**Product:** a manual bench scribing cutter. It scores one straight line across a wafer or thin plate, which the user then snaps by hand.

**Who and why**
- University labs, pilot lines and failure-analysis benches cleave a few pieces a day. Freehand scribing wastes samples, and a dicing saw is too costly and too wet.

**Work**
- Glass, quartz, silicon and sapphire, 0.1 to 3 mm thick.
- Wafers of 50.8, 76.2 and 100 mm, and plates up to 100 mm square, held by hand.
- The wafer's flat or the plate's edge sets the work square to the cut.

**Targets**
- Cut length: at least 100 mm from the locating edge.
- Line straight within 0.1 mm.
- Cutting load: from unloaded to 40 N, in steps of 2 N or finer, readable on the tool.
- Cutter height: settable to 0.05 mm.
- For the return stroke the cutter clears the work by at least 0.4 mm, one-handed, without losing either setting.
- Hand force in use: at most 20 N.
- The user changes a worn cutter with one tool that stays on the machine.
- Duty: up to 100 cuts a day.

**Limits**
- Bench space: 300 x 250 mm, moving parts included. Height: 160 mm.
- Mass: under 2 kg, to be carried between benches.
- No power, air or vacuum.
- 10 to 40 °C, with glass chips about and regular wiping with alcohol.

**Business**
- 300 a year.
- Factory cost: at most €400, tooling included.
- We are an instrument maker with our own machining and assembly. Outside firms offer sheet metal, casting, forging, moulding, printing, grinding, heat treatment, plating and coating, and catalogue parts come from the usual dealers.

**Design reasoning**

**What the brief turns into**

The cutter must run 100 mm under a steady load that the user sets, and the user's hand should disturb the line as little as possible. I design for 50 N at the cutter, a quarter above the target, and for 20 N at the grip along the cut. Coordinates: x along the cut, y to the rear, z up from the table.

**Decisions**

1. **A rolling carbide wheel.** A dragged diamond point wears at one spot and depends on its angle. A wheel 3 mm across spreads the wear over 9.4 mm of rim. It is a catalogue part, 0.65 mm thick with a 130° edge.

2. **The work stands still and the cutter moves.** A moving table would need a clamp for loose wafers. Here the hand holds the work on an open table, against two rulers with a 6 mm gap for the wheel. The carriage travels 135 mm between two uprights. With its 45 mm block and two 15 mm uprights, that makes a base 210 mm long. The wheel reaches 115 mm from the rulers' edge on the work side and 20 mm past it on the other.

3. **One ball-guided rod, and two plain rods beside the cut.** A second ball rail would stop the carriage from swinging, but it would need two more bushes and exact alignment, and the round spindle would still need a key. Instead the carriage hangs on one 8 mm hardened rod, 60 mm above the table. The flat wheel holder, 5 mm thick, runs between two black rods only 18.5 mm above the table. They stop the swing and steer the wheel. They are 9 mm thick: at 6.5 mm the front one would bow by 0.2 mm at the wheel at 50 N, twice the target. The ground gap is 5.06 mm, or 5.03 mm with 15 µm of PTFE on each rod.

4. **The slide rod stands 16.5 mm behind the cut.** The work's push on the wheel then presses the holder against the front rod, which takes up the play: 50 x 16.5 / 41.5 = 20 N.

5. **A spring for the load.** Dead weights for 40 N would be 4 kg, twice the mass limit. A die spring of 10 N/mm gives 50 N in 5 mm. The lift adds 1 mm, so 6 of its 7.5 mm are used.

6. **Two dials on one sleeve, M7 x 0.5.** The upper dial raises the spindle. A step of 0.05 mm is 36° of turn, or 6.3 mm at its 20 mm rim. The lower dial shortens the spring, 5 N a turn, and has five lines round it, 1 N apart. A washer on the spring reads against a flag marked every 10 N, and the dial's lines are counted on from the flag's nearest line. When the wheel climbs onto the work, the spindle lifts off its stop and the spring's load passes into the wheel.

7. **A quarter-turn ball cam for the return stroke.** Holding the cutter up by hand would mean fighting the spring all the way back. Four 5 mm balls leave pockets where they sit 1.0 mm deep and drop into pockets where they sit 0.3 mm deep, so the wheel stays 0.7 mm up. Plain drill points make the pockets, where milled ramps would cost more. At a friction of 0.15 the turn takes 60 N x tan(31° + 8.5°) x 13 / 50 = 13 N at the grip.

8. **A grip that lies flat.** It reaches 67 mm from the spindle. Stood upright at that length, it would top out at 182 mm. The bench width would allow a reach of 82 mm.

9. **The hand's force goes into the sleeve.** The lower hub slides on the sleeve's outside and the upper hub turns on the lower one, so a push on the grip does not bend the spindle.

10. **Aluminium frame.** A 6 mm base of 6061 weighs 0.7 kg. In steel it would weigh 2.1 kg and take the tool to 2.9 kg. Even without support from the bench, the base bends only about 0.03 mm at 50 N.

11. **The slide rod is locked at one end.** Between 10 and 40 °C the aluminium base and the steel rod differ by a few hundredths of a millimetre. The rod has 0.5 mm free before the right-hand cap.

12. **Cutter change by tipping.** The front rod lifts out of open notches. At the left end the carriage tips back 90° and rests on the upright. One 1.5 mm key, kept on the right upright, frees the holder.

**Making 300 a year**

- Base, uprights and carriage: milled 6061, anodised. Each upright's rod seats are cut in one set-up.
- Sleeve, dials, hubs, scale pin, spindle, caps and the bushes' acetal spacer: turned. The upper hub is hardened 420, because the balls run over it. The spindle is hardened 440C.
- Black rods: turned and ground 42CrMo4, one drawing for both.
- Holder: milled 420, hardened, then ground.
- Rulers, load flag and pointer washer: laser-cut sheet. The flag is bent at a radius of one thickness.
- Handle: powder-printed PA12 with brass inserts. A mould at €5,000 would add €17 to each handle in the first year.
- Pad: cut from 2 mm rubber sheet.
- Bought: sealed ball bushes, slide-rod shafting, spring, wheel and axle, balls, magnets, O-rings, clips, the other washers, sleeve nut, inserts, screws, key and bench clamp.

**Putting it together**

1. Fit the bushes, spacer and circlips in the carriage. Clamp the sleeve and run on both dials.
2. Add the shim washer, then the lower hub with its balls. Press the scale pin up through the carriage plate into it.
3. Lower the spindle in, with upper hub and handle attached.
4. From below add the pointer washer, spring, flag and holder.
5. Set the rear black rod between the uprights, bring in the head and pass the slide rod through.
6. Bond the pad under the base, screw the uprights down and lock the slide rod. Bond the rulers square to it.
7. Fit the caps and key, then lay in the front rod.

**Check against the brief**

- Cut length: met, 115 mm.
- Work size and thickness: met. The black rods' undersides are 14 mm above the table, the wheel rises 5 mm, and a 100 mm plate ends 35 mm short of the right upright.
- Work square to the cut: met by bonding the rulers square to the slide rod. Even a 50.8 mm wafer's flat, about 16 mm long, spans their 6 mm gap.
- Straightness: **missed at full load**. By calculation a pull along the cut shifts the wheel 0.08 mm at 50 N, but its side play in the slit, 0.7 - 0.65 = 0.05 mm, can bring that to 0.13 mm against the 0.1 mm allowed. Front rods of 6.5 mm would bow about 0.14 mm at mid-span, which is about 0.2 mm at the wheel, and would stay within the target only to about 20 N. The 9 mm rods leave 0.2 x (6.5 / 9)^4 = 0.05 mm at the wheel, but hide 5 mm more of the work. The same 20 N bows the slide rod to the rear by 0.15 x 20 / 50 = 0.06 mm, which adds 0.06 x 18.5 / 41.5 = 0.03 mm at the wheel. A push across the cut at the grip adds more: 10 N puts 16 N on the front rod and 26 N on the slide rod, or 0.05 x 16 / 20 + 0.03 x 26 / 20 = 0.08 mm at the wheel. The slit must be narrowed to 0.67 mm and the rods thickened: a 10 mm slide rod, with bushes to suit, and 11 mm black rods would leave 0.07 mm under that push, plus 0.02 mm of play. Lines pulled by hand at full load must still be measured.
- Load: range met at the spring, 0 to 50 N on sheets up to 3 mm. Steps of 2 N: met at the spring. The lower dial's five lines are 72° and 1 N apart. With only whole turns of 5 N and flag lines of 10 N marked, the 144° for 2 N would be judged by eye. The true load at the wheel is to be tested. It depends on the spring's rate, and at 50 N the slide rod bows up by as much as 0.15 mm, which brings the spindle's stop closer to taking part of the load.
- Height setting: a 0.05 mm step is 36° of dial, judged by eye against one mark. Its accuracy along the table is to be tested.
- Return clearance: met, 0.5 mm with the wheel set 0.2 mm below the work's top. One hand turns the grip, and both settings stay, as the scale pin keeps the lower hub from turning the height dial.
- Hand force: 13 N to turn, by calculation. Axle and rod friction suggest a pull of about 5 N plus the wheel's rolling resistance and the drag of the bushes' seals. To be tested.
- Cutter change with one stored tool: met by swapping the holder with its wheel. Changing the bare wheel also takes a needle to push out the axle.
- Duty: to be tested on glass, quartz and silicon. **Missed on sapphire**, which is harder than carbide and will wear wheels quickly. For sapphire a diamond wheel of the same size must be found, at a higher price, and its load and life worked out by trial.
- Bench space: met, 269 x 210 mm over the grip's extremes. The clamp is chosen to stand out from the front edge by no more than 250 - 210 = 40 mm. Height: met, 144 mm fully raised. For a cutter change the grip must lie along the cut: pointing forward, it passes 160 mm as the carriage tips.
- Mass: met, about 1.5 kg. The thicker rods and their bushes bring it to about 1.7 kg, or just under 2 kg with the clamp.
- No power, air or vacuum: met.
- Temperature: met by the free rod end, 0.5 mm against 200 x 30 x 0.000012 = 0.07 mm.
- Chips and alcohol: to be tested. Only lip seals can keep chips out of the bushes, so these have one at each end.
- Cost: not costed. Prices for 300 a year, tooling included, must be added up against the €400 before release. The printed handle, shared rod drawing, drilled cam and catalogue parts serve it.

Trade-offs to put in the manual:

- The height dial also shortens the spring, so height is set first and load second.
- Wound about 15 N past the flag's end, the spring closes and the handle will not turn.
- The tool weighs only 15 N, so it must be clamped to the bench for cutting. Loose, it tips at the end of the travel under 20 N on the grip, as 20 x 134 is more than 15 x 105, while the other hand lies on glass. A bought screw clamp of at most 0.25 kg is packed with each tool. It opens 50 mm and holds the base's front right corner, beside the work, to the edge of a bench up to 40 mm thick. A thicker bench needs a longer clamp.
- A push across the cut at the grip bows the black rods too: 10 N there puts 10 x 66 / 41.5 = 16 N on them. The grip should be pulled along the cut.

The model that follows still lacks the diamond wheel, the thicker rods and the narrower slit, which hold up the release. The clamp is a loose part in the box and is not drawn.

design.py (build123d, millimetres) builds the pieces and their assembly, and ends with product, the parts list, where each made piece names the folder of its shop programs. Its other words: bodies: what moves as one, the first standing still; joins: how the copies of a body hold; joints: a tree, each at 0 in the pose drawn; after: joints that move first; holds_by: the pair that keeps a setting, or hand, or load; loose: taken away before the rest moves; flexible: thin and springy; stops: copies that meet at the end of a range; followers: pushed along until they touch; springs: their two ends; order: each copy with the way it comes from, and how far; show: about six seconds of the product at work; yearly: how many are made in a year; spec: the ratings, loads, sizes and flows of such a product; turn: leaves its place by turning. Part 1 of 2:

FILE: design.py
"""Manual precision scribing cutter for wafers and thin glass. The wheel cuts along x, at y = 0."""
from math import cos, degrees, pi, radians, sin, tan

from build123d import *


# Table. All heights below are counted from its top.
BASE, BASE_T, BASE_CHAMFER, BASE_CORNER = 210, 6, 0.8, 1
PAD, PAD_T, PAD_CORNER = 208, 2, 2
PAD_HOLE = 9  # lets the key reach the foot screws
TABLE = PAD_T + BASE_T
RULER_W, RULER_T, RULER_GAP, FENCE_X = 15, 1, 3, -45
RULER_READS, TICK_LENGTHS = 100, {10: 8, 5: 6.5, 1: 5}
TICK_W, TICK_DEEP = 0.25, 0.3
INDEX_R, INDEX_DEEP = 0.75, 0.2  # turns are counted against one line on the carriage
BREAK = 0.3  # broken edges
FIT = 0.03  # play of the hubs' greased bearings, taken off the shaft
WAFER = 100

# Uprights
UPRIGHT_T, UPRIGHT_FRONT, CROWN_R, LEAN = 15, -16, 10, 11
STEP_Z, STEP_CHAMFER, ROOT_R = 21.5, 2, 6
INNER_X = BASE / 2 - UPRIGHT_T
FOOT_X, FOOT_YS = INNER_X + UPRIGHT_T / 2, (-8, 18.5)  # screws from below
FOOT_SCREW, FOOT_SCREW_L = 4, 10  # ISO 7380
FOOT_CLEAR, FOOT_CBORE, FOOT_CBORE_DEEP = 4.5, 8.5, 2.5  # their play lets the slide rod line the uprights up
FOOT_CORE, FOOT_TAPPED, FOOT_DRILLED = 3.3, 9.5, 12
SET_SCREW, SET_SCREW_L, SET_ANGLE = 3, 6, 20
CAP_D, CAP_T, CAP_PLAY = 15, 4.5, 0.05  # depth and glue line
KEY_AF, KEY_LONG, KEY_SHORT, KEY_BEND = 1.5, 44.2, 13.2, 2.5  # DIN 911, 45 x 14 outside
KEY_SLOT, KEY_SLOT_DEEP = 2, 1
KEY_MAGNET, KEY_MAGNET_T, KEY_MAGNET_SEAT = 6, 3, 6.1

# Rods
ROD_D, ROD_L, ROD_Y, ROD_Z, ROD_CHAMFER = 8, 200, 16.5, 60, 0.5  # 8 h6 shafting for ball bushes
ROD_UNDER = 0.01
BAR_D, BAR_BODY_L, BAR_L, BAR_Z = 9, 170, 199.5, 18.5  # thick enough to keep the line straight at full load
BAR_SEAT, BAR_END_D, BAR_GAP = 6, 5.95, 5.06  # ground to size; the PTFE coats leave 5.03 for a 5.0 head
BAR_Y, BAR_END_L = (BAR_GAP + BAR_D) / 2, (BAR_L - BAR_BODY_L) / 2
SEAT_DEEP, SEAT_PILOT, SEAT_DRILLED = 10, 5.8, 10.6
RING_BORE, RING_CORD = 5.5, 1  # O-rings grip the support rod and take up its end play; they seal nothing

# Carriage, about the spindle
HEAD_X = 24.5
BLOCK_LEFT, BLOCK_RIGHT, BLOCK_W, BLOCK_BOTTOM, BLOCK_CHAMFER = -25, 20, 22, 50, 2.5
PLATE_FRONT, PLATE_TOP, PLATE_T = -5.5, 72.5, 8
PLATE_BOTTOM = PLATE_TOP - PLATE_T
WING_LEFT, WING_BACK, FINGER_W, FINGER_BACK = -45, 14, 3.5, 24
NOTCH_R = 1.5  # the end mill's radius
RELIEF_R = CROWN_R + 0.3  # the wing passes over the left upright
HEEL_X = BLOCK_LEFT - 4  # a heel beside the block lands flat on that upright's back at a quarter turn
BUSH_D, BUSH_L, BUSH_GAP = 15, 17, 6  # short ball bushes 8 x 15 x 17 in an H7 bore
SPACER_D, SPACER_BORE, SPACER_L = 14.9, 11.5, BUSH_GAP - 0.2  # its hollow holds the grease
CLIP_GROOVE, CLIP_SLOT, CLIP_T = 15.7, 1.1, 1  # DIN 472 15 x 1
CLIP_X = BUSH_GAP / 2 + BUSH_L
BLOCK_X = (BLOCK_LEFT + BLOCK_RIGHT) / 2

# Settings
PITCH, DIAL_TRAVEL = 0.5, 5
HEIGHT, PRELOAD = 0.35, 0.65  # the wheel stands 0.175 under the top of a 0.525 wafer, with 10 N in the spring
TRIM, BACK_OFF = 0.5, 3  # travel past zero: the wheel always reaches the table, and sheets to 3 start unloaded
GUIDE_LIFT, GUIDE_SWING, TIP_ANGLE = 5, 120, 90  # cutter change: load to zero, guide rod out, carriage tipped until the spindle lies level

# Sleeve and dials
THREAD, THREAD_LEAD, SPINDLE_BORE = 7, 0.1, 4  # ISO fine thread M7 x 0.5
THREAD_UNDER = 0.06  # the sleeve's threads are cut under size, to be 6g once plated
COLLAR_AF, COLLAR_T, NUT_AF, NUT_T, SLEEVE_UP, SLEEVE_DOWN = 10, 1.5, 9, 2, 13.5, 26
JOURNAL_D, JOURNAL_TOP = 6, 34  # carries the hubs, so that the hand's force passes the spindle by
JOURNAL_BORE, JOURNAL_BORE_DEEP = 4.2, 23  # clear of the spindle where the hand bends the sleeve
SHANK_D, SHANK_L, UNDERCUT_D, UNDERCUT_W = 6.97, 6, 6.2, 1.5
HEIGHT_DIAL_D, HEIGHT_DIAL_T, HEIGHT_DIAL_L, NECK_D = 20, 4.5, 12.5, 10
LOAD_DIAL_D, LOAD_DIAL_L, LOAD_LINES = 10, 17, 5  # a turn is 5 N, so the lines are 1 N apart
KNURL_PITCH, KNURL_DEEP = 1, 0.2
POINTER_D, POINTER_T, SPINDLE_CLEAR = 12, 0.5, 4.3
SPRING_OD, SPRING_ID, SPRING_COILS = 8, 4.2, 8
SHIM_D, SHIM_BORE, SHIM_T = 12, 6.06, 0.5  # DIN 988, on the height dial
WASHER_D, WASHER_T = 9, 0.8  # ISO 7089, under the E-clip

# Cutter
CUTTER_L, HOLDER_W, HOLDER_T, FLANK_ANGLE, NIB_R = 26, 13, 5, 35, 1.2
WHEEL_D, WHEEL_T, WHEEL_ANGLE, WHEEL_BORE, AXLE_D = 3, 0.65, 130, 0.8, 0.77
SLIT_W, SLIT_TOP = 0.7, 2
AXLE_L, AXLE_SEAT, PUSH_HOLE = 4.5, 4.6, 0.5  # the axle lies dry in a stepped hole, and a needle pushes it out
KEEPER_D, KEEPER_BORE, KEEPER_T = 8, 2.7, 0.8  # DIN 9021 washer on the back face, whose rim shuts the axle in
KEEPER_SCREW_L, KEEPER_TAPPED, KEEPER_DRILLED, LOCK_CORE = 3, 2.9, 3.7, 2.05
HOLDER_TOP = CUTTER_L - WHEEL_D / 2
SOCKET_D, SOCKET_DEEP, SOCKET_PILOT, SOCKET_DRILLED = 3, 11, 2.85, 12
LOCK_SCREW, LOCK_SCREW_L, LOCK_DOWN = 2.5, 8, 7
FLAG_T, FLAG_BEND, FLAG_Y, FLAG_LEFT, FLAG_RIGHT, FLAG_H, FLAG_EYE = 1, 1, 4.5, 5.5, 13.5, 18.5, 3.2
FLAG_TICKS = (4.5, 3.5, 3.5, 3.5, 3.5, 4.5)  # 1 apart: 10 N a division
FLAG_MAGNET, FLAG_MAGNET_T, FLAG_MAGNET_X, FLAG_MAGNET_SEAT, FLAG_MAGNET_DEEP = 3, 1, 4, 3.2, 1.2

# Ball cam
HUB_D, LOWER_HUB_T, LOWER_HUB_CHAMFER, HUB_GAP = 34, 5.5, 1, 0.2
UPPER_HUB_T, CONE_H, CONE_D = 8, 4, 25.5
PIVOT_D, PIVOT_L, NOSE_D, NOSE_H, NOSE_ROOT = 8, 14.5, 10, 7, 0.5  # the upper hub turns and lifts on the lower one's hollow pivot
BALL_D, BALL_HOLE, BALL_TRACK = 5, 5.1, 13
BALL_ANGLES = (60, 120, 240, 300)  # in two pairs, so that only each half turn finds the deep pockets
LIFT, DETENT, POINT = 0.7, 0.3, 118  # the pockets are drill points
BALL_SUNK = BALL_D / 2 - HUB_GAP - LIFT - DETENT
BALL_TO_APEX = BALL_D / 2 / sin(radians(POINT / 2))
GRIP_SCREW, GRIP_SCREW_L, GRIP_HOLES = 3, 8, [(0, side * 8.7) for side in (-1, 1)]
GRIP_CLEAR, GRIP_CBORE, GRIP_CBORE_DEEP = 3.4, 6, 4
PIN_D, PIN_X, PIN_SEAT, PIN_CLEAR = 5.02, -13, 5, 5.2  # pressed in until flush with the hub's face
PIN_HEAD_D, PIN_HEAD_T = 6, 1  # meets the plate at the top of the height scale
PIN_TICK_DEEP = 0.2

# Handle: each row is the inner (x, z), the outer (x, z), the width and the corner radius of a section
BOSS_D, BOSS_H = 25, 4
INSERT_D, INSERT_L, INSERT_HOLE = 4, 4, 5
POCKET_D, POCKET_TIP_D, FLOAT = NOSE_D + 0.4, 5, 3.2  # the spindle rides over the thickest sheet without meeting the handle
HANDLE_ROWS = [
    ((-12, BOSS_H), (12, BOSS_H), 24, 11.8),
    ((-12.5, 9), (9, 11.5), 22, 10.5),
    ((-16, 14), (0, 19.5), 17.5, 8),
    ((-21.5, 17.5), (-12, 25.5), 15, 5.5),
    ((-30, 19.5), (-27, 28), 14.5, 4),
    ((-42, 20), (-42, 28.5), 14, 3.5),
    ((-54, 20), (-55, 28), 13.5, 3.5),
    ((-61, 18.5), (-62, 27.5), 13, 3.5),
    ((-65, 19), (-66, 27), 12.5, 3),
    ((-66.5, 20.5), (-67, 25.5), 10.5, 2),
]

# The stack on the spindle, as set
HOLDER_Z = HEIGHT + CUTTER_L
LOAD_DIAL_Z = PLATE_BOTTOM - NUT_T - BACK_OFF - PRELOAD - LOAD_DIAL_L
POINTER_Z = LOAD_DIAL_Z - POINTER_T
SPRING_Z = HOLDER_Z + FLAG_T
SPRING_L = POINTER_Z - SPRING_Z
HEIGHT_DIAL_Z = PLATE_TOP + COLLAR_T + TRIM + HEIGHT
LOWER_HUB_Z = HEIGHT_DIAL_Z + HEIGHT_DIAL_L + SHIM_T
UPPER_HUB_Z = LOWER_HUB_Z + LOWER_HUB_T + HUB_GAP
HANDLE_Z = UPPER_HUB_Z + UPPER_HUB_T
E_CLIP_Z = HANDLE_Z + NOSE_H + WASHER_T
PIN_Z = PLATE_BOTTOM - DIAL_TRAVEL + HEIGHT
PIN_L = LOWER_HUB_Z + LOWER_HUB_T - PIN_Z
PIN_TICKS = [PLATE_TOP + HEIGHT - PIN_Z - mm for mm in range(DIAL_TRAVEL + 1)]
FLAG_ZERO = POINTER_Z + POINTER_T / 2 - HOLDER_Z + HEIGHT + PRELOAD  # the pointer, with the spring at its free length

# Spindle, from its shoulder
SPINDLE_D, SPIGOT_D, SPIGOT_L, FLAT_X, FLAT_W = 3.97, 2.97, 10, 1, 3
E_GROOVE_D, E_GROOVE_W, E_CLIP_T = 3.2, 0.7, 0.6  # DIN 6799 3.2
E_GROOVE_TOP = E_CLIP_Z + E_CLIP_T - HOLDER_Z
SPINDLE_L = E_GROOVE_TOP + 1.5

UP = (Align.CENTER, Align.CENTER, Align.MIN)
DOWN = (Align.CENTER, Align.CENTER, Align.MAX)
FOOT_HOLES = [(side * FOOT_X, y) for side in (-1, 1) for y in FOOT_YS]
RULER_TICKS = [(mm, next(length for step, length in TICK_LENGTHS.items() if mm % step == 0))
               for mm in range(RULER_GAP + 1, RULER_READS + 1)]


def ball_places(turn=0):
    return [(BALL_TRACK * cos(radians(a + turn)), BALL_TRACK * sin(radians(a + turn))) for a in BALL_ANGLES]


# Deep pockets with the handle along the cut, either way; shallow ones with it across
CAM_POCKETS = [(ball_places(turn), sunk + BALL_TO_APEX - BALL_D / 2) for turn, sunk in ((0, LIFT + DETENT), (90, DETENT))]


def end_edges(part, axis=Axis.Z):
    groups = part.edges().group_by(axis)
    return groups[0] + groups[-1]


def rims(part, d, axis=Axis.Z):
    """The first and the last round edge of this diameter."""
    edges = part.edges().filter_by(GeomType.CIRCLE).filter_by(lambda edge: abs(2 * edge.radius - d) < 0.001).sort_by(axis)
    return [edges[0], edges[-1]]


def make_base():
    with BuildPart() as base:
        with BuildSketch():
            RectangleRounded(BASE, BASE, BASE_CORNER)
        extrude(amount=-BASE_T)
        chamfer(base.edges().group_by(Axis.Z)[-1], BASE_CHAMFER)
        chamfer(base.edges().group_by(Axis.Z)[0], BREAK)
        with Locations(*[Location((x, y, -BASE_T), (180, 0, 0)) for x, y in FOOT_HOLES]):
            CounterBoreHole(FOOT_CLEAR / 2, FOOT_CBORE / 2, FOOT_CBORE_DEEP)
    return base.part


def make_pad():
    with BuildPart() as pad:
        with BuildSketch():
            RectangleRounded(PAD, PAD, PAD_CORNER)
            with Locations(*FOOT_HOLES):
                Circle(PAD_HOLE / 2, mode=Mode.SUBTRACT)
        extrude(amount=PAD_T)
    return pad.part


def make_ruler(side):
    """Origin: where the fence edge meets the cut line. side: -1 front, 1 rear."""
    with BuildPart() as ruler:
        with Locations((-RULER_W / 2, side * (BASE / 2 + RULER_GAP) / 2)):
            Box(RULER_W, BASE / 2 - RULER_GAP, RULER_T, align=UP)
        for length in TICK_LENGTHS.values():
            with Locations(*[(-length / 2, side * mm, RULER_T) for mm, tick in RULER_TICKS if tick == length]):
                Box(length, TICK_W, TICK_DEEP, align=DOWN, mode=Mode.SUBTRACT)
    return ruler.part


def make_front_ruler():
    return make_ruler(-1)


def make_rear_ruler():
    return make_ruler(1)


def upright_outline():
    """In (y, z): a low step, a leaning front and a crown round the slide rod."""
    back = ROD_Y + CROWN_R
    brow = (ROD_Y - CROWN_R * cos(radians(LEAN)), ROD_Z + CROWN_R * sin(radians(LEAN)))
    root = (brow[0] - (brow[1] - STEP_Z) * tan(radians(LEAN)), STEP_Z)
    with BuildSketch() as outline:
        with BuildLine():
            Polyline(brow, root, (UPRIGHT_FRONT, STEP_Z), (UPRIGHT_FRONT, 0), (back, 0), (back, ROD_Z))
            ThreePointArc((back, ROD_Z), (ROD_Y, ROD_Z + CROWN_R), brow)
        make_face()
        fillet(outline.vertices().sort_by_distance(root)[0], ROOT_R)
        chamfer(outline.vertices().sort_by_distance((UPRIGHT_FRONT, STEP_Z))[0], STEP_CHAMFER)
    return outline.sketch


def make_upright(side):
    """Origin: foot of the inner face, on the cut line. side: -1 left, 1 right."""
    outline = upright_outline()
    with BuildPart() as upright:
        with BuildSketch(Plane.YZ):
            add(outline)
        extrude(amount=side * UPRIGHT_T)
        chamfer(end_edges(upright, Axis.X), BREAK)
        for centre, d, depth in (((ROD_Y, ROD_Z), ROD_D, UPRIGHT_T), ((BAR_Y, BAR_Z), BAR_SEAT, SEAT_DEEP),
                                 ((BAR_Y, BAR_Z), SEAT_PILOT, SEAT_DRILLED)):
            with BuildSketch(Plane.YZ), Locations(centre):
                Circle(d / 2)
            extrude(amount=side * depth, mode=Mode.SUBTRACT)
        with BuildSketch(Plane.YZ):  # open notch for the guide rod
            SlotCenterPoint((-BAR_Y, STEP_Z), (-BAR_Y, BAR_Z), BAR_SEAT)
        extrude(amount=side * SEAT_DEEP, mode=Mode.SUBTRACT)
        with BuildSketch(Plane.YZ.offset(side * UPRIGHT_T)), Locations((ROD_Y, ROD_Z)):
            Circle(CAP_D / 2)
        extrude(amount=-side * CAP_T, mode=Mode.SUBTRACT)
        with Locations(*[(side * UPRIGHT_T / 2, y) for y in FOOT_YS]):
            Cylinder(FOOT_SCREW / 2, FOOT_TAPPED, align=UP, mode=Mode.SUBTRACT)
            Cylinder(FOOT_CORE / 2, FOOT_DRILLED, align=UP, mode=Mode.SUBTRACT)
    return upright.part


SET_SCREW_PLACE = Location((-UPRIGHT_T / 2, ROD_Y, ROD_Z), (SET_ANGLE, 0, 0)) * Pos(0, 0, CROWN_R)
SET_SCREW_SUNK = Pos(0, 0, ROD_D / 2 + SET_SCREW_L - CROWN_R)


def make_left_upright():
    blank = make_upright(-1)
    with BuildPart() as upright:
        add(blank)
        with Locations(SET_SCREW_PLACE):
            Hole(SET_SCREW / 2, CROWN_R)
    return upright.part


def make_right_upright():
    blank = make_upright(1)
    with BuildPart() as upright:
        add(blank)
        with BuildSketch(Plane.YZ.offset(UPRIGHT_T)):  # the key's bed
            with Locations((ROD_Y - KEY_SHORT / 2, ROD_Z)):
                SlotCenterToCenter(KEY_SHORT, KEY_SLOT)
            with Locations((ROD_Y, ROD_Z - KEY_LONG / 2)):
                SlotCenterToCenter(KEY_LONG, KEY_SLOT, rotation=90)
        extrude(amount=-KEY_SLOT_DEEP, mode=Mode.SUBTRACT)
    return upright.part


def make_rod(d, length, edge):
    with BuildPart() as rod:
        Cylinder(d / 2, length, align=UP)
        chamfer(end_edges(rod), edge)
    return rod.part


def make_ring(d, bore, length, align=UP):
    with BuildPart() as ring:
        Cylinder(d / 2, length, align=align)
        Hole(bore / 2)
    return ring.part


def make_slide_rod():
    return make_rod(ROD_D - ROD_UNDER, ROD_L, ROD_CHAMFER)


def make_guide_rod():
    ends = make_rod(BAR_END_D, BAR_L, BREAK)
    with BuildPart() as rod:
        add(ends)
        with Locations((0, 0, BAR_L / 2)):
            Cylinder(BAR_D / 2, BAR_BODY_L)
    return rod.part


def make_end_cap():
    return make_rod(CAP_D - CAP_PLAY, CAP_T, BREAK)


def make_key_cap():
    blank = make_end_cap()
    with BuildPart() as cap:
        add(blank)
        Hole(KEY_MAGNET_SEAT / 2)
        with Locations((0, 0, CAP_T)), PolarLocations(CAP_D / 2, 2, -90, 180):
            Box(CAP_D, KEY_SLOT, KEY_SLOT_DEEP, align=DOWN, mode=Mode.SUBTRACT)
    return cap.part


def carriage_outline():
    """From above: the block with its heel, and the wing whose finger hooks over the upright when tipped."""
    back, finger = ROD_Y + BLOCK_W / 2, WING_LEFT + FINGER_W
    with BuildSketch() as outline:
        Polygon((WING_LEFT, PLATE_FRONT), (BLOCK_RIGHT, PLATE_FRONT), (BLOCK_RIGHT, back), (HEEL_X, back),
                (HEEL_X, WING_BACK), (finger, WING_BACK), (finger, FINGER_BACK), (WING_LEFT, FINGER_BACK), align=None)
        fillet(outline.vertices().group_by(Axis.Y)[1], NOTCH_R)
    return outline.sketch


def make_carriage():
    """Origin: the spindle's axis in the top face."""
    outline, axis_z = carriage_outline(), ROD_Z - PLATE_TOP
    with BuildPart() as carriage:
        extrude(outline, PLATE_T, dir=(0, 0, -1))
        with Locations((BLOCK_X, ROD_Y)):
            Box(BLOCK_RIGHT - BLOCK_LEFT, BLOCK_W, PLATE_TOP - BLOCK_BOTTOM, align=DOWN)
        chamfer(carriage.edges().filter_by(Axis.X).group_by(Axis.Z)[0], BLOCK_CHAMFER)
        chamfer(carriage.edges().group_by(Axis.Z)[-1], BREAK)
        with BuildSketch(Plane.YZ.offset(BLOCK_LEFT)), Locations((ROD_Y, axis_z)):
            Circle(RELIEF_R)
        extrude(amount=WING_LEFT - BLOCK_LEFT, mode=Mode.SUBTRACT)
        with Locations((HEEL_X, ROD_Y, axis_z)):  # the heel's flat underside
            Box(BLOCK_LEFT - HEEL_X, BLOCK_W, CROWN_R, align=Align.MIN, mode=Mode.SUBTRACT)
        with Locations(Location((BLOCK_X, ROD_Y, axis_z), (0, 90, 0))):
            Cylinder(BUSH_D / 2, BLOCK_RIGHT - BLOCK_LEFT, mode=Mode.SUBTRACT)
            with Locations(*[(0, 0, side * (CLIP_X + CLIP_SLOT / 2)) for side in (-1, 1)]):
                Cylinder(CLIP_GROOVE / 2, CLIP_SLOT, mode=Mode.SUBTRACT)
        chamfer(rims(carriage, BUSH_D, Axis.X), BREAK)
        Hole(THREAD / 2)
        with Locations((PIN_X, 0)):
            Hole(PIN_CLEAR / 2)
        with Locations((0, PLATE_FRONT + INDEX_DEEP - INDEX_R)):
            Hole(INDEX_R)
    return carriage.part


def make_spacer():
    return make_ring(SPACER_D, SPACER_BORE, SPACER_L)


def make_sleeve():
    """Origin: under its collar."""
    with BuildPart() as sleeve:
        with Locations((0, 0, -SLEEVE_DOWN)):
            Cylinder(THREAD / 2, SLEEVE_DOWN + SLEEVE_UP, align=UP)
        chamfer(end_edges(sleeve), (THREAD - UNDERCUT_D) / 2)
        Cylinder((JOURNAL_D - FIT) / 2, JOURNAL_TOP, align=UP)
        chamfer(sleeve.edges().sort_by(Axis.Z)[-1], BREAK)
        with BuildSketch():
            RegularPolygon(COLLAR_AF / 2, 6, major_radius=False)
        extrude(amount=COLLAR_T)
        for z, d, length in ((-SHANK_L, SHANK_D, SHANK_L), (COLLAR_T, UNDERCUT_D, UNDERCUT_W)):  # shank, thread relief
            with BuildSketch(Plane.XY.offset(z)):
                Circle(THREAD)
                Circle(d / 2, mode=Mode.SUBTRACT)
            extrude(amount=length, mode=Mode.SUBTRACT)
        with Locations((0, 0, JOURNAL_TOP)):
            CounterBoreHole(SPINDLE_BORE / 2, JOURNAL_BORE / 2, JOURNAL_BORE_DEEP)
    return sleeve.part


def index_y(d):
    """The axis of a dial's index line, which faces the front at zero."""
    return KNURL_DEEP + INDEX_DEEP - INDEX_R - d / 2


def make_knurled(d, length, lines=1):
    blank = make_rod(d, length, BREAK)
    with BuildPart() as grip:
        add(blank)
        with BuildSketch():
            with PolarLocations(d / 2, lines * round(pi * d / KNURL_PITCH / lines), -90):
                RegularPolygon(KNURL_DEEP, 4)
            with PolarLocations(-index_y(d), lines, -90):
                Circle(INDEX_R)
        extrude(amount=length, mode=Mode.SUBTRACT)
    return grip.part


def make_height_dial():
    grip = make_knurled(HEIGHT_DIAL_D, HEIGHT_DIAL_T)
    with BuildPart() as dial:
        add(grip)
        Cylinder(NECK_D / 2, HEIGHT_DIAL_L, align=UP)
        chamfer(dial.edges().sort_by(Axis.Z)[-1], BREAK)
        Hole(THREAD / 2)
        chamfer(rims(dial, THREAD), THREAD_LEAD)
    return dial.part


def make_pressure_dial():
    grip = make_knurled(LOAD_DIAL_D, LOAD_DIAL_L, LOAD_LINES)
    with BuildPart() as dial:
        add(grip)
        Hole(THREAD / 2)
        chamfer(rims(dial, THREAD), THREAD_LEAD)
    return dial.part


def make_pointer():
    return make_ring(POINTER_D, SPINDLE_CLEAR, POINTER_T)


def make_lower_hub():
    point = BALL_HOLE / 2 / tan(radians(POINT / 2))
    with BuildPart() as hub:
        Cylinder(HUB_D / 2, LOWER_HUB_T, align=UP)
        chamfer(hub.edges().sort_by(Axis.Z)[0], LOWER_HUB_CHAMFER)
        chamfer(hub.edges().sort_by(Axis.Z)[-1], BREAK)
        Cylinder((PIVOT_D - FIT) / 2, LOWER_HUB_T + PIVOT_L, align=UP)
        chamfer(hub.edges().sort_by(Axis.Z)[-1], BREAK)
        Hole(JOURNAL_D / 2)
        with Locations((PIN_X, 0)):
            Hole(PIN_SEAT / 2)
        with Locations((0, 0, LOWER_HUB_T - BALL_SUNK - BALL_TO_APEX + point)), Locations(*ball_places()):
            Cylinder(BALL_HOLE / 2, BALL_D, align=UP, mode=Mode.SUBTRACT)
            Cone(0, BALL_HOLE / 2, point, align=DOWN, mode=Mode.SUBTRACT)
    return hub.part


def make_scale_pin():
    """Origin: on top of its head."""
    half = PIN_TICK_DEEP * tan(radians(30))
    with BuildPart() as pin:
        Cylinder(PIN_D / 2, PIN_L, align=UP)
        Cylinder(PIN_HEAD_D / 2, PIN_HEAD_T, align=DOWN)
        chamfer(end_edges(pin), BREAK)
        with BuildSketch(Plane.XZ), Locations(*[(PIN_D / 2, z) for z in PIN_TICKS]):
            Polygon((-PIN_TICK_DEEP, 0), (0, -half), (0, half), align=None)
        revolve(axis=Axis.Z, mode=Mode.SUBTRACT)
    return pin.part


def make_upper_hub():
    with BuildPart() as hub:
        Cylinder(HUB_D / 2, UPPER_HUB_T - CONE_H, align=UP)
        chamfer(hub.edges().sort_by(Axis.Z)[0], BREAK)
        with Locations((0, 0, UPPER_HUB_T)):
            Cone(HUB_D / 2, CONE_D / 2, CONE_H, align=DOWN)
            Cylinder(NOSE_D / 2, NOSE_H, align=UP)
        fillet(rims(hub, NOSE_D)[0], NOSE_ROOT)
        Hole(PIVOT_D / 2)
        chamfer(rims(hub, PIVOT_D)[0], BREAK)
        with Locations(*[Location((x, y, 0), (180, 0, 0)) for x, y in GRIP_HOLES]):
            CounterBoreHole(GRIP_CLEAR / 2, GRIP_CBORE / 2, GRIP_CBORE_DEEP)
        for places, depth in CAM_POCKETS:
            with Locations(*places):
                Cone(depth * tan(radians(POINT / 2)), 0, depth, align=UP, mode=Mode.SUBTRACT)
    return hub.part


def make_handle():
    with BuildPart() as handle:
        Cylinder(BOSS_D / 2, BOSS_H, align=UP)
        fillet(handle.edges().sort_by(Axis.Z)[-1], BREAK)
        for (x0, z0), (x1, z1), width, corner in HANDLE_ROWS:
            inner, outer = Vector(x0, 0, z0), Vector(x1, 0, z1)
            across = outer - inner
            with BuildSketch(Plane((inner + outer) / 2, across, across.cross(Vector(0, 1, 0)))):
                RectangleRounded(across.length, width, corner)
        loft()
        with Locations(*GRIP_HOLES):
            Cylinder(INSERT_D / 2, INSERT_HOLE, align=UP, mode=Mode.SUBTRACT)
        for d, top in ((POCKET_D, E_GROOVE_TOP), (POCKET_TIP_D, SPINDLE_L)):
            Cylinder(d / 2, HOLDER_Z + top + FLOAT - HANDLE_Z, align=UP, mode=Mode.SUBTRACT)
        chamfer(rims(handle, POCKET_D)[0], NOSE_ROOT)
    return handle.part


def make_spindle():
    with BuildPart() as spindle:
        Cylinder(SPINDLE_D / 2, SPINDLE_L, align=UP)
        Cylinder(SPIGOT_D / 2, SPIGOT_L, align=DOWN)
        chamfer(end_edges(spindle), BREAK)
        with BuildSketch(Plane.XY.offset(E_GROOVE_TOP)):
            Circle(SPINDLE_D)
            Circle(E_GROOVE_D / 2, mode=Mode.SUBTRACT)
        extrude(amount=-E_GROOVE_W, mode=Mode.SUBTRACT)
        with Locations((FLAT_X + SPIGOT_D / 2, 0, -LOCK_DOWN)):  # flat for the cutter screw
            Box(SPIGOT_D, SPIGOT_D, FLAT_W, mode=Mode.SUBTRACT)
    return spindle.part


def holder_outline():
    """In (x, z), about the axle: a flat blade that runs to a round nib."""
    half, apex = HOLDER_W / 2, -NIB_R / cos(radians(FLANK_ANGLE))
    shoulder = apex + half * tan(radians(FLANK_ANGLE))
    with BuildSketch() as outline:
        Polygon((0, apex), (half, shoulder), (half, HOLDER_TOP), (-half, HOLDER_TOP), (-half, shoulder), align=None)
        fillet(outline.vertices().sort_by(Axis.Y)[0], NIB_R)
    return outline.sketch


def make_holder():
    outline = holder_outline()
    with BuildPart() as holder:
        with BuildSketch(Plane.XZ):
            add(outline)
        extrude(amount=HOLDER_T / 2, both=True)
        chamfer(end_edges(holder, Axis.Y), BREAK)  # leads the blade along the rods
        with Locations(Location((0, HOLDER_T / 2, 0), (-90, 0, 0))):
            CounterBoreHole(PUSH_HOLE / 2, WHEEL_BORE / 2, AXLE_SEAT)
        with Locations(Location((0, HOLDER_T / 2, KEEPER_D / 2), (-90, 0, 0))):
            CounterBoreHole(LOCK_CORE / 2, LOCK_SCREW / 2, KEEPER_TAPPED, KEEPER_DRILLED)
        with Locations((0, 0, SLIT_TOP)):
            Box(HOLDER_W, SLIT_W, SLIT_TOP + WHEEL_D, align=DOWN, mode=Mode.SUBTRACT)
        with Locations((0, 0, HOLDER_TOP)):
            CounterBoreHole(SOCKET_PILOT / 2, SOCKET_D / 2, SOCKET_DEEP, SOCKET_DRILLED)
        with Locations((FLAG_MAGNET_X, 0, HOLDER_TOP)):
            Hole(FLAG_MAGNET_SEAT / 2, FLAG_MAGNET_DEEP)
        with Locations(Location((HOLDER_W / 2, 0, HOLDER_TOP - LOCK_DOWN), (0, 90, 0))):
            Hole(LOCK_SCREW / 2, HOLDER_W / 2)
    return holder.part


def flag_foot():
    """The flat foot, with its eye round the spindle, up to where the bend starts."""
    bend = FLAG_Y - FLAG_BEND
    with BuildSketch() as foot:
        Circle(FLAG_EYE)
        Polygon((0, -FLAG_EYE), (HOLDER_W / 2, -FLAG_EYE), (FLAG_RIGHT, FLAG_EYE), (FLAG_RIGHT, bend),
                (FLAG_LEFT, bend), (FLAG_LEFT, FLAG_EYE), (0, FLAG_EYE), align=None)
        Circle(SPINDLE_CLEAR / 2, mode=Mode.SUBTRACT)
    return foot.sketch


def make_flag():
    foot, outer = flag_foot(), FLAG_BEND + FLAG_T
    with BuildPart() as flag:
        extrude(foot, FLAG_T, dir=(0, 0, 1))
        with BuildSketch(Plane.YZ.offset(FLAG_LEFT)):
            with Locations((FLAG_Y - FLAG_BEND, outer)):
                Circle(outer)
                Circle(FLAG_BEND, mode=Mode.SUBTRACT)
                Rectangle(outer, outer, align=(Align.MIN, Align.MAX), mode=Mode.INTERSECT)
            with Locations((FLAG_Y, outer)):
                Rectangle(FLAG_T, FLAG_H - outer, align=Align.MIN)
        extrude(amount=FLAG_RIGHT - FLAG_LEFT)
        for mm, length in enumerate(FLAG_TICKS):
            with Locations((FLAG_LEFT + length / 2, FLAG_Y, FLAG_ZERO - mm)):
                Box(length, 2 * TICK_DEEP, TICK_W, mode=Mode.SUBTRACT)
    return flag.part


# Bought parts

def make_screw(d, length, key, head_d=0, head_h=0, button=False):
    """Socket screw: cap head, button head or headless."""
    with BuildPart() as screw:
        Cylinder(d / 2, length, align=DOWN)
        chamfer(screw.edges().sort_by(Axis.Z)[0], 0.12 * d)
        if button:
            rim, crown = (head_d / 2, 0.15 * head_h), (0.62 * key, head_h)
            with BuildSketch(Plane.XZ):
                with BuildLine():
                    Polyline(crown, (0, head_h), (0, 0), (head_d / 2, 0), rim)
                    RadiusArc(rim, crown, -head_d / 2)
                make_face()
            revolve(axis=Axis.Z)
        elif head_h:
            Cylinder(head_d / 2, head_h, align=UP)
            chamfer(screw.edges().sort_by(Axis.Z)[-1], 0.1 * d)
        with BuildSketch(Plane.XY.offset(head_h)):
            RegularPolygon(key / 2, 6, major_radius=False)
        extrude(amount=-(0.35 if button else 0.55) * d, mode=Mode.SUBTRACT)
    return screw.part


def make_nut():
    with BuildPart() as nut:
        with BuildSketch():
            RegularPolygon(NUT_AF / 2, 6, major_radius=False)
        extrude(amount=NUT_T)
        Hole(THREAD / 2)
    return nut.part


def make_circlip(bore=12.3, gap=4.2, lug=3.7, eye=1.7):
    eyes = [(side * (gap + lug) / 2, -4.6) for side in (-1, 1)]
    with BuildPart() as clip:
        with BuildSketch():
            Circle(CLIP_GROOVE / 2)
            Circle(bore / 2, mode=Mode.SUBTRACT)
            Rectangle(gap + eye, CLIP_GROOVE, align=(Align.CENTER, Align.MAX), mode=Mode.SUBTRACT)
            with Locations(*eyes):
                Circle(lug / 2)
                Circle(eye / 2, mode=Mode.SUBTRACT)
            Circle(CLIP_GROOVE / 2, mode=Mode.INTERSECT)
        extrude(amount=CLIP_T)
    return clip.part


def make_e_clip(d=7, mouth=2.7):
    with BuildPart() as clip:
        with BuildSketch():
            Circle(d / 2)
            Circle(E_GROOVE_D / 2, mode=Mode.SUBTRACT)
            Rectangle(d, mouth, align=(Align.MIN, Align.CENTER), mode=Mode.SUBTRACT)
        extrude(amount=E_CLIP_T)
    return clip.part


def make_o_ring():
    with BuildPart() as ring:
        Torus((RING_BORE + RING_CORD) / 2, RING_CORD / 2)
    return ring.part


def make_spring():
    lead = SPRING_L / SPRING_COILS
    with BuildPart() as spring:
        Cylinder(SPRING_OD / 2, SPRING_L, align=UP)
        Hole(SPRING_ID / 2)
        with BuildSketch(Plane.XZ), Locations(*[(SPRING_OD / 2, k * lead) for k in range(1, SPRING_COILS)]):
            Rectangle((SPRING_OD - SPRING_ID) / 2, lead / 2)  # the gaps between its flat coils
        revolve(axis=Axis.Z, mode=Mode.SUBTRACT)
    return spring.part


def make_wheel():
    bore, rim, half = WHEEL_BORE / 2, WHEEL_D / 2, WHEEL_T / 2
    bevel = rim - half / tan(radians(WHEEL_ANGLE / 2))
    with BuildPart() as wheel:
        with BuildSketch(Plane.XZ):
            Polygon((bore, -half), (bevel, -half), (rim, 0), (bevel, half), (bore, half), align=None)
        revolve(axis=Axis.Z)
    return wheel.part


def make_hex_key():
    with BuildPart() as key:
        with BuildLine(Plane.YZ):
            FilletPolyline((0, -KEY_LONG), (0, 0), (-KEY_SHORT, 0), radius=KEY_BEND)
        with BuildSketch(Plane.XY.offset(-KEY_LONG)):
            RegularPolygon(KEY_AF / 2, 6, major_radius=False, rotation=30)
        sweep()
    return key.part


def on_table(x, y, z):
    return [x, y, TABLE + z]


def on_head(z, x=0, y=0):
    return on_table(HEAD_X + x, y, z)


def turns(mm):
    return round(360 * mm / PITCH)

if __name__ == "__main__":
    ALONG_X, ALONG_Y, OVER = (0, 90, 0), (-90, 0, 0), (180, 0, 0)
    BUSH_X, AXLE_Z = HEAD_X + BLOCK_X, HEIGHT + WHEEL_D / 2
    bar, o_ring, ball = make_guide_rod(), make_o_ring(), Sphere(BALL_D / 2)
    foot_screw = make_screw(FOOT_SCREW, FOOT_SCREW_L, 2.5, 7.6, 2.2, button=True)
    cutter_screw, keeper_screw = (make_screw(LOCK_SCREW, length, KEY_AF, 4.7, 1.4, button=True) for length in (LOCK_SCREW_L, KEEPER_SCREW_L))
    grip_screw, insert = make_screw(GRIP_SCREW, GRIP_SCREW_L, 2.5, 5.5, 3), make_ring(INSERT_D, GRIP_SCREW, INSERT_L, DOWN)
    bush, circlip = make_ring(BUSH_D, ROD_D + 0.04, BUSH_L), make_circlip()
    assembly = Compound(children=[
        Location(on_table(0, 0, 0)) * make_base(),  # Base-1
        Location((0, 0, 0)) * make_pad(),  # Pad-1
        Location(on_table(FENCE_X, 0, 0)) * make_front_ruler(),  # Front ruler-1
        Location(on_table(FENCE_X, 0, 0)) * make_rear_ruler(),  # Rear ruler-1
        Location(on_table(-INNER_X, 0, 0)) * make_left_upright(),  # Left upright-1
        Location(on_table(INNER_X, 0, 0)) * make_right_upright(),  # Right upright-1
        *[Location(on_table(x, y, FOOT_CBORE_DEEP - BASE_T), OVER) * foot_screw for x, y in FOOT_HOLES],  # Foot screw
        Location(on_table(-ROD_L / 2, ROD_Y, ROD_Z), ALONG_X) * make_slide_rod(),  # Slide rod-1
        Location(on_table(-INNER_X, 0, 0)) * SET_SCREW_PLACE * SET_SCREW_SUNK * make_screw(SET_SCREW, SET_SCREW_L, KEY_AF),  # Set screw-1
        Location(on_table(-BASE / 2, ROD_Y, ROD_Z), ALONG_X) * make_end_cap(),  # End cap-1
        Location(on_table(BASE / 2 - CAP_T, ROD_Y, ROD_Z), ALONG_X) * make_key_cap(),  # Key cap-1
        Location(on_table(BASE / 2 - KEY_SLOT_DEEP - KEY_MAGNET_T, ROD_Y, ROD_Z), ALONG_X) * make_rod(KEY_MAGNET, KEY_MAGNET_T, 0.2),  # Key magnet-1
        Location(on_table(BASE / 2 - KEY_SLOT_DEEP + KEY_AF / 2, ROD_Y, ROD_Z)) * make_hex_key(),  # Hex key-1
        Location(on_table(-BAR_L / 2, BAR_Y, BAR_Z), ALONG_X) * bar,  # Support rod-1
        Location(on_table(-BAR_L / 2, -BAR_Y, BAR_Z), ALONG_X) * bar,  # Guide rod-1
        *[Location(on_table(side * (INNER_X - RING_CORD / 2), BAR_Y, BAR_Z), ALONG_X) * o_ring for side in (-1, 1)],  # Rod ring
        Location(on_head(PLATE_TOP)) * make_carriage(),  # Carriage-1
        *[Location(on_table(BUSH_X + x, ROD_Y, ROD_Z), ALONG_X) * bush for x in (-CLIP_X, BUSH_GAP / 2)],  # Ball bush
        Location(on_table(BUSH_X - SPACER_L / 2, ROD_Y, ROD_Z), ALONG_X) * make_spacer(),  # Spacer-1
        *[Location(on_table(BUSH_X + x, ROD_Y, ROD_Z), (0, 90, -90)) * circlip for x in (-CLIP_X - CLIP_T, CLIP_X)],  # Circlip
        Location(on_head(PLATE_TOP)) * make_sleeve(),  # Sleeve-1
        Location(on_head(PLATE_BOTTOM - NUT_T)) * make_nut(),  # Sleeve nut-1
        Location(on_head(HEIGHT_DIAL_Z), (0, 0, turns(HEIGHT))) * make_height_dial(),  # Height dial-1
        Location(on_head(LOAD_DIAL_Z), (0, 0, -turns(PRELOAD))) * make_pressure_dial(),  # Pressure dial-1
        Location(on_head(LOWER_HUB_Z - SHIM_T)) * make_ring(SHIM_D, SHIM_BORE, SHIM_T),  # Thrust washer-1
        Location(on_head(LOWER_HUB_Z)) * make_lower_hub(),  # Lower hub-1
        Location(on_head(PIN_Z, PIN_X)) * make_scale_pin(),  # Scale pin-1
        *[Location(on_head(LOWER_HUB_Z + LOWER_HUB_T - BALL_SUNK, x, y)) * ball for x, y in ball_places()],  # Ball
        Location(on_head(UPPER_HUB_Z)) * make_upper_hub(),  # Upper hub-1
        Location(on_head(HANDLE_Z)) * make_handle(),  # Handle-1
        *[Location(on_head(HANDLE_Z, x, y), OVER) * insert for x, y in GRIP_HOLES],  # Insert
        *[Location(on_head(UPPER_HUB_Z + GRIP_CBORE_DEEP, x, y), OVER) * grip_screw for x, y in GRIP_HOLES],  # Handle screw
        Location(on_head(HOLDER_Z)) * make_spindle(),  # Spindle-1
        Location(on_head(E_CLIP_Z - WASHER_T)) * make_ring(WASHER_D, SPINDLE_CLEAR, WASHER_T),  # Clip washer-1
        Location(on_head(E_CLIP_Z)) * make_e_clip(),  # E-clip-1
        Location(on_head(POINTER_Z)) * make_pointer(),  # Pointer washer-1
        Location(on_head(SPRING_Z)) * make_spring(),  # Spring-1
        Location(on_head(HOLDER_Z)) * make_flag(),  # Load flag-1
        Location(on_head(HOLDER_Z - FLAG_MAGNET_T, FLAG_MAGNET_X)) * make_rod(FLAG_MAGNET, FLAG_MAGNET_T, 0.2),  # Flag magnet-1
        Location(on_head(AXLE_Z)) * make_holder(),  # Wheel holder-1
        Location(on_head(HOLDER_Z - LOCK_DOWN, FLAT_X + LOCK_SCREW_L), ALONG_X) * cutter_screw,  # Cutter screw-1
        Location(on_head(AXLE_Z, 0, HOLDER_T / 2 - AXLE_SEAT), ALONG_Y) * make_rod(AXLE_D, AXLE_L, 0.05),  # Axle-1
        Location(on_head(AXLE_Z + KEEPER_D / 2, 0, HOLDER_T / 2), ALONG_Y) * make_ring(KEEPER_D, KEEPER_BORE, KEEPER_T),  # Keeper washer-1
        Location(on_head(AXLE_Z + KEEPER_D / 2, 0, HOLDER_T / 2 + KEEPER_T), ALONG_Y) * keeper_screw,  # Keeper screw-1
        Location(on_head(AXLE_Z), ALONG_Y) * make_wheel(),  # Scribing wheel-1
    ])


def made(folder, material, finish, **more):
    return {"folder": folder, "material": material, "finish": finish, **more}


def fine_thread(male, start, end):
    return {"male": male, "d": THREAD, "pitch": PITCH, "from": [0, 0, start], "to": [0, 0, end]}


def copies(name, count):
    return [f"{name}-{k + 1}" for k in range(count)]


def put(names, way=None, travel=0):
    step = {"put": [names] if isinstance(names, str) else names}
    return {**step, "from": way, "travel": travel} if way else step


ABOVE, BELOW, LEFT, RIGHT, FRONT, BACK = [0, 0, 1], [0, 0, -1], [-1, 0, 0], [1, 0, 0], [0, -1, 0], [0, 1, 0]
STROKE = [-INNER_X - BLOCK_LEFT - HEAD_X, INNER_X - BLOCK_RIGHT - HEAD_X]

product = {
    "name": "Manual precision scribing cutter",
    "yearly": 300,
    "pieces": {
        "Base": made("base", "aluminium 6061-T6", "#a8a598 anodised aluminium"),
        "Pad": made("pad", "rubber NBR", "black rubber"),
        "Front ruler": made("front_ruler", "stainless steel 304", "satin stainless steel"),
        "Rear ruler": made("rear_ruler", "stainless steel 304", "satin stainless steel"),
        "Left upright": made("left_upright", "aluminium 6061-T6", "anodised aluminium"),
        "Right upright": made("right_upright", "aluminium 6061-T6", "anodised aluminium"),
        "Slide rod": made("slide_rod", "hardened shaft steel", "ground steel"),
        "Support rod": made("guide_rod", "alloy steel 42CrMo4", "black PTFE paint"),  # all 42CrMo4 bar comes quenched and tempered
        "Guide rod": made("guide_rod", "alloy steel 42CrMo4", "black PTFE paint"),
        "End cap": made("end_cap", "aluminium 6061-T6", "#141414 anodised aluminium"),
        "Key cap": made("key_cap", "aluminium 6061-T6", "#141414 anodised aluminium"),
        "Carriage": made("carriage", "aluminium 6061-T6", "anodised aluminium"),
        "Spacer": made("spacer", "acetal (POM)", "black plastic"),
        "Sleeve": made("sleeve", "alloy steel 42CrMo4", "nickel", threads=[
            fine_thread(True, -SLEEVE_DOWN, -SHANK_L), fine_thread(True, COLLAR_T + UNDERCUT_W, SLEEVE_UP)]),
        "Height dial": made("height_dial", "stainless steel 303", "stainless steel", threads=[fine_thread(False, 0, HEIGHT_DIAL_L)]),
        "Pressure dial": made("pressure_dial", "stainless steel 303", "stainless steel", threads=[fine_thread(False, 0, LOAD_DIAL_L)]),
        "Lower hub": made("lower_hub", "stainless steel 303", "stainless steel"),
        "Scale pin": made("scale_pin", "stainless steel 420", "stainless steel"),
        "Upper hub": made("upper_hub", "stainless steel 420", "stainless steel"),
        "Handle": made("handle", "PA12", "black paint"),
        "Spindle": made("spindle", "stainless steel 440C", "stainless steel"),
        "Pointer washer": made("pointer", "steel DC01", "blackened steel"),
        "Load flag": made("flag", "aluminium 5052-H32", "#e8cf2a anodised aluminium"),
        "Wheel holder": made("holder", "stainless steel 420", "stainless steel"),
        "Foot screw": {"bought": f"ISO7380 M{FOOT_SCREW}x{FOOT_SCREW_L}"},
        "Set screw": {"bought": f"ISO4026 M{SET_SCREW}x{SET_SCREW_L}", "finish": "stainless steel"},
        "Handle screw": {"bought": f"ISO4762 M{GRIP_SCREW}x{GRIP_SCREW_L}"},
        "Cutter screw": {"bought": f"ISO7380 M{LOCK_SCREW}x{LOCK_SCREW_L}", "finish": "stainless steel"},
        "Keeper screw": {"bought": f"ISO7380 M{LOCK_SCREW}x{KEEPER_SCREW_L}", "finish": "stainless steel"},
        "Insert": {"bought": f"INSERT M{GRIP_SCREW}x{INSERT_L}"},
        "Ball": {"bought": f"BALL {BALL_D}"},
        "E-clip": {"bought": f"DIN6799 {E_GROOVE_D}"},
        "Key magnet": {"bought": f"MAGNET {KEY_MAGNET}x{KEY_MAGNET_T}"},
        "Flag magnet": {"bought": f"MAGNET {FLAG_MAGNET}x{FLAG_MAGNET_T}"},
        "Rod ring": {"bought": f"ORING {RING_BORE}x{RING_CORD}"},
        "Hex key": {"bought": "hexagon key 1.5 mm, DIN 911", "material": "steel", "finish": "blackened steel", "grams": 0.9},
        "Ball bush": {"bought": "linear ball bush 8 x 15 x 17, short, lip seals at both ends, 176 N", "material": "bearing steel", "finish": "ground steel", "grams": 11},
        "Circlip": {"bought": "bore circlip DIN 472 15 x 1, groove 15.7 x 1.1", "material": "spring steel", "finish": "blackened spring steel",
                    "grams": 0.6, "flexible": True},
        "Sleeve nut": {"bought": "thin panel nut M7x0.5, hexagon 9, 2 thick, brass", "material": "brass", "finish": "nickel", "grams": 0.6,
                       "threads": [fine_thread(False, 0, NUT_T)]},
        "Thrust washer": {"bought": "shim ring 6 x 12 x 0.5, steel, DIN 988", "material": "steel strip, cold rolled", "finish": "steel", "grams": 0.33},
        "Clip washer": {"bought": f"ISO7089 M{SPINDLE_BORE}"},
        "Keeper washer": {"bought": "large washer DIN 9021 M2.5, 2.7 x 8 x 0.8", "material": "stainless steel", "finish": "stainless steel", "grams": 0.3},
        "Spring": {"bought": "die spring light duty, hole 8, rod 4, 15 long, 10 N/mm", "material": "spring steel", "finish": "yellow paint", "grams": 2},
        "Scribing wheel": {"bought": "carbide scribing wheel 3 x 0.65 x 0.8, 130 degrees", "material": "tungsten carbide", "finish": "ground steel", "grams": 0.06},
        "Axle": {"bought": "carbide axle 0.77 x 4.5 for scribing wheels with a 0.8 bore", "material": "tungsten carbide", "finish": "ground steel", "grams": 0.04},
    },
    "bodies": {  # the washers and the axle are free to turn; each is counted with the piece that it lies against
        "frame": ["Base-1"],
        "key": ["Hex key-1"],
        "guide rod": ["Guide rod-1"],
        "carriage": ["Carriage-1", *copies("Ball bush", 2), "Spacer-1", *copies("Circlip", 2), "Sleeve-1", "Sleeve nut-1"],
        "height dial": ["Height dial-1"],
        "pressure dial": ["Pressure dial-1", "Pointer washer-1"],
        "lower hub": ["Lower hub-1", "Scale pin-1", *copies("Ball", 4), "Thrust washer-1"],
        "spindle": ["Spindle-1", "E-clip-1", "Clip washer-1", "Wheel holder-1", "Cutter screw-1", "Axle-1", "Keeper washer-1", "Keeper screw-1",
                    "Load flag-1", "Flag magnet-1", "Spring-1"],
        "handle": ["Upper hub-1", "Handle-1", *copies("Insert", 2), *copies("Handle screw", 2)],
        "wheel": ["Scribing wheel-1"],
    },
    "joins": [
        ["Pad-1", "Base-1", "glue"], ["Front ruler-1", "Base-1", "glue"], ["Rear ruler-1", "Base-1", "glue"],
        ["End cap-1", "Left upright-1", "glue"], ["Key cap-1", "Right upright-1", "glue"], ["Key magnet-1", "Key cap-1", "glue"],
        ["Sleeve-1", "Carriage-1", "glue"], ["Sleeve nut-1", "Sleeve-1", "glue"],  # retaining compound
        *[[ball, "Lower hub-1", "glue"] for ball in copies("Ball", 4)],  # the seats bear the load; the compound keeps the balls from dropping out
        ["Scale pin-1", "Lower hub-1", "press"],  # up through the plate, against an anvil on the hub's face
        ["Flag magnet-1", "Load flag-1", "glue"], ["Flag magnet-1", "Wheel holder-1", "magnet"],
        *[[ring, "Support rod-1", "press"] for ring in copies("Rod ring", 2)],  # stretched over the rod, and drawn at their free size
        *[[insert, "Handle-1", "press"] for insert in copies("Insert", 2)],  # knurled, and set with heat
    ],
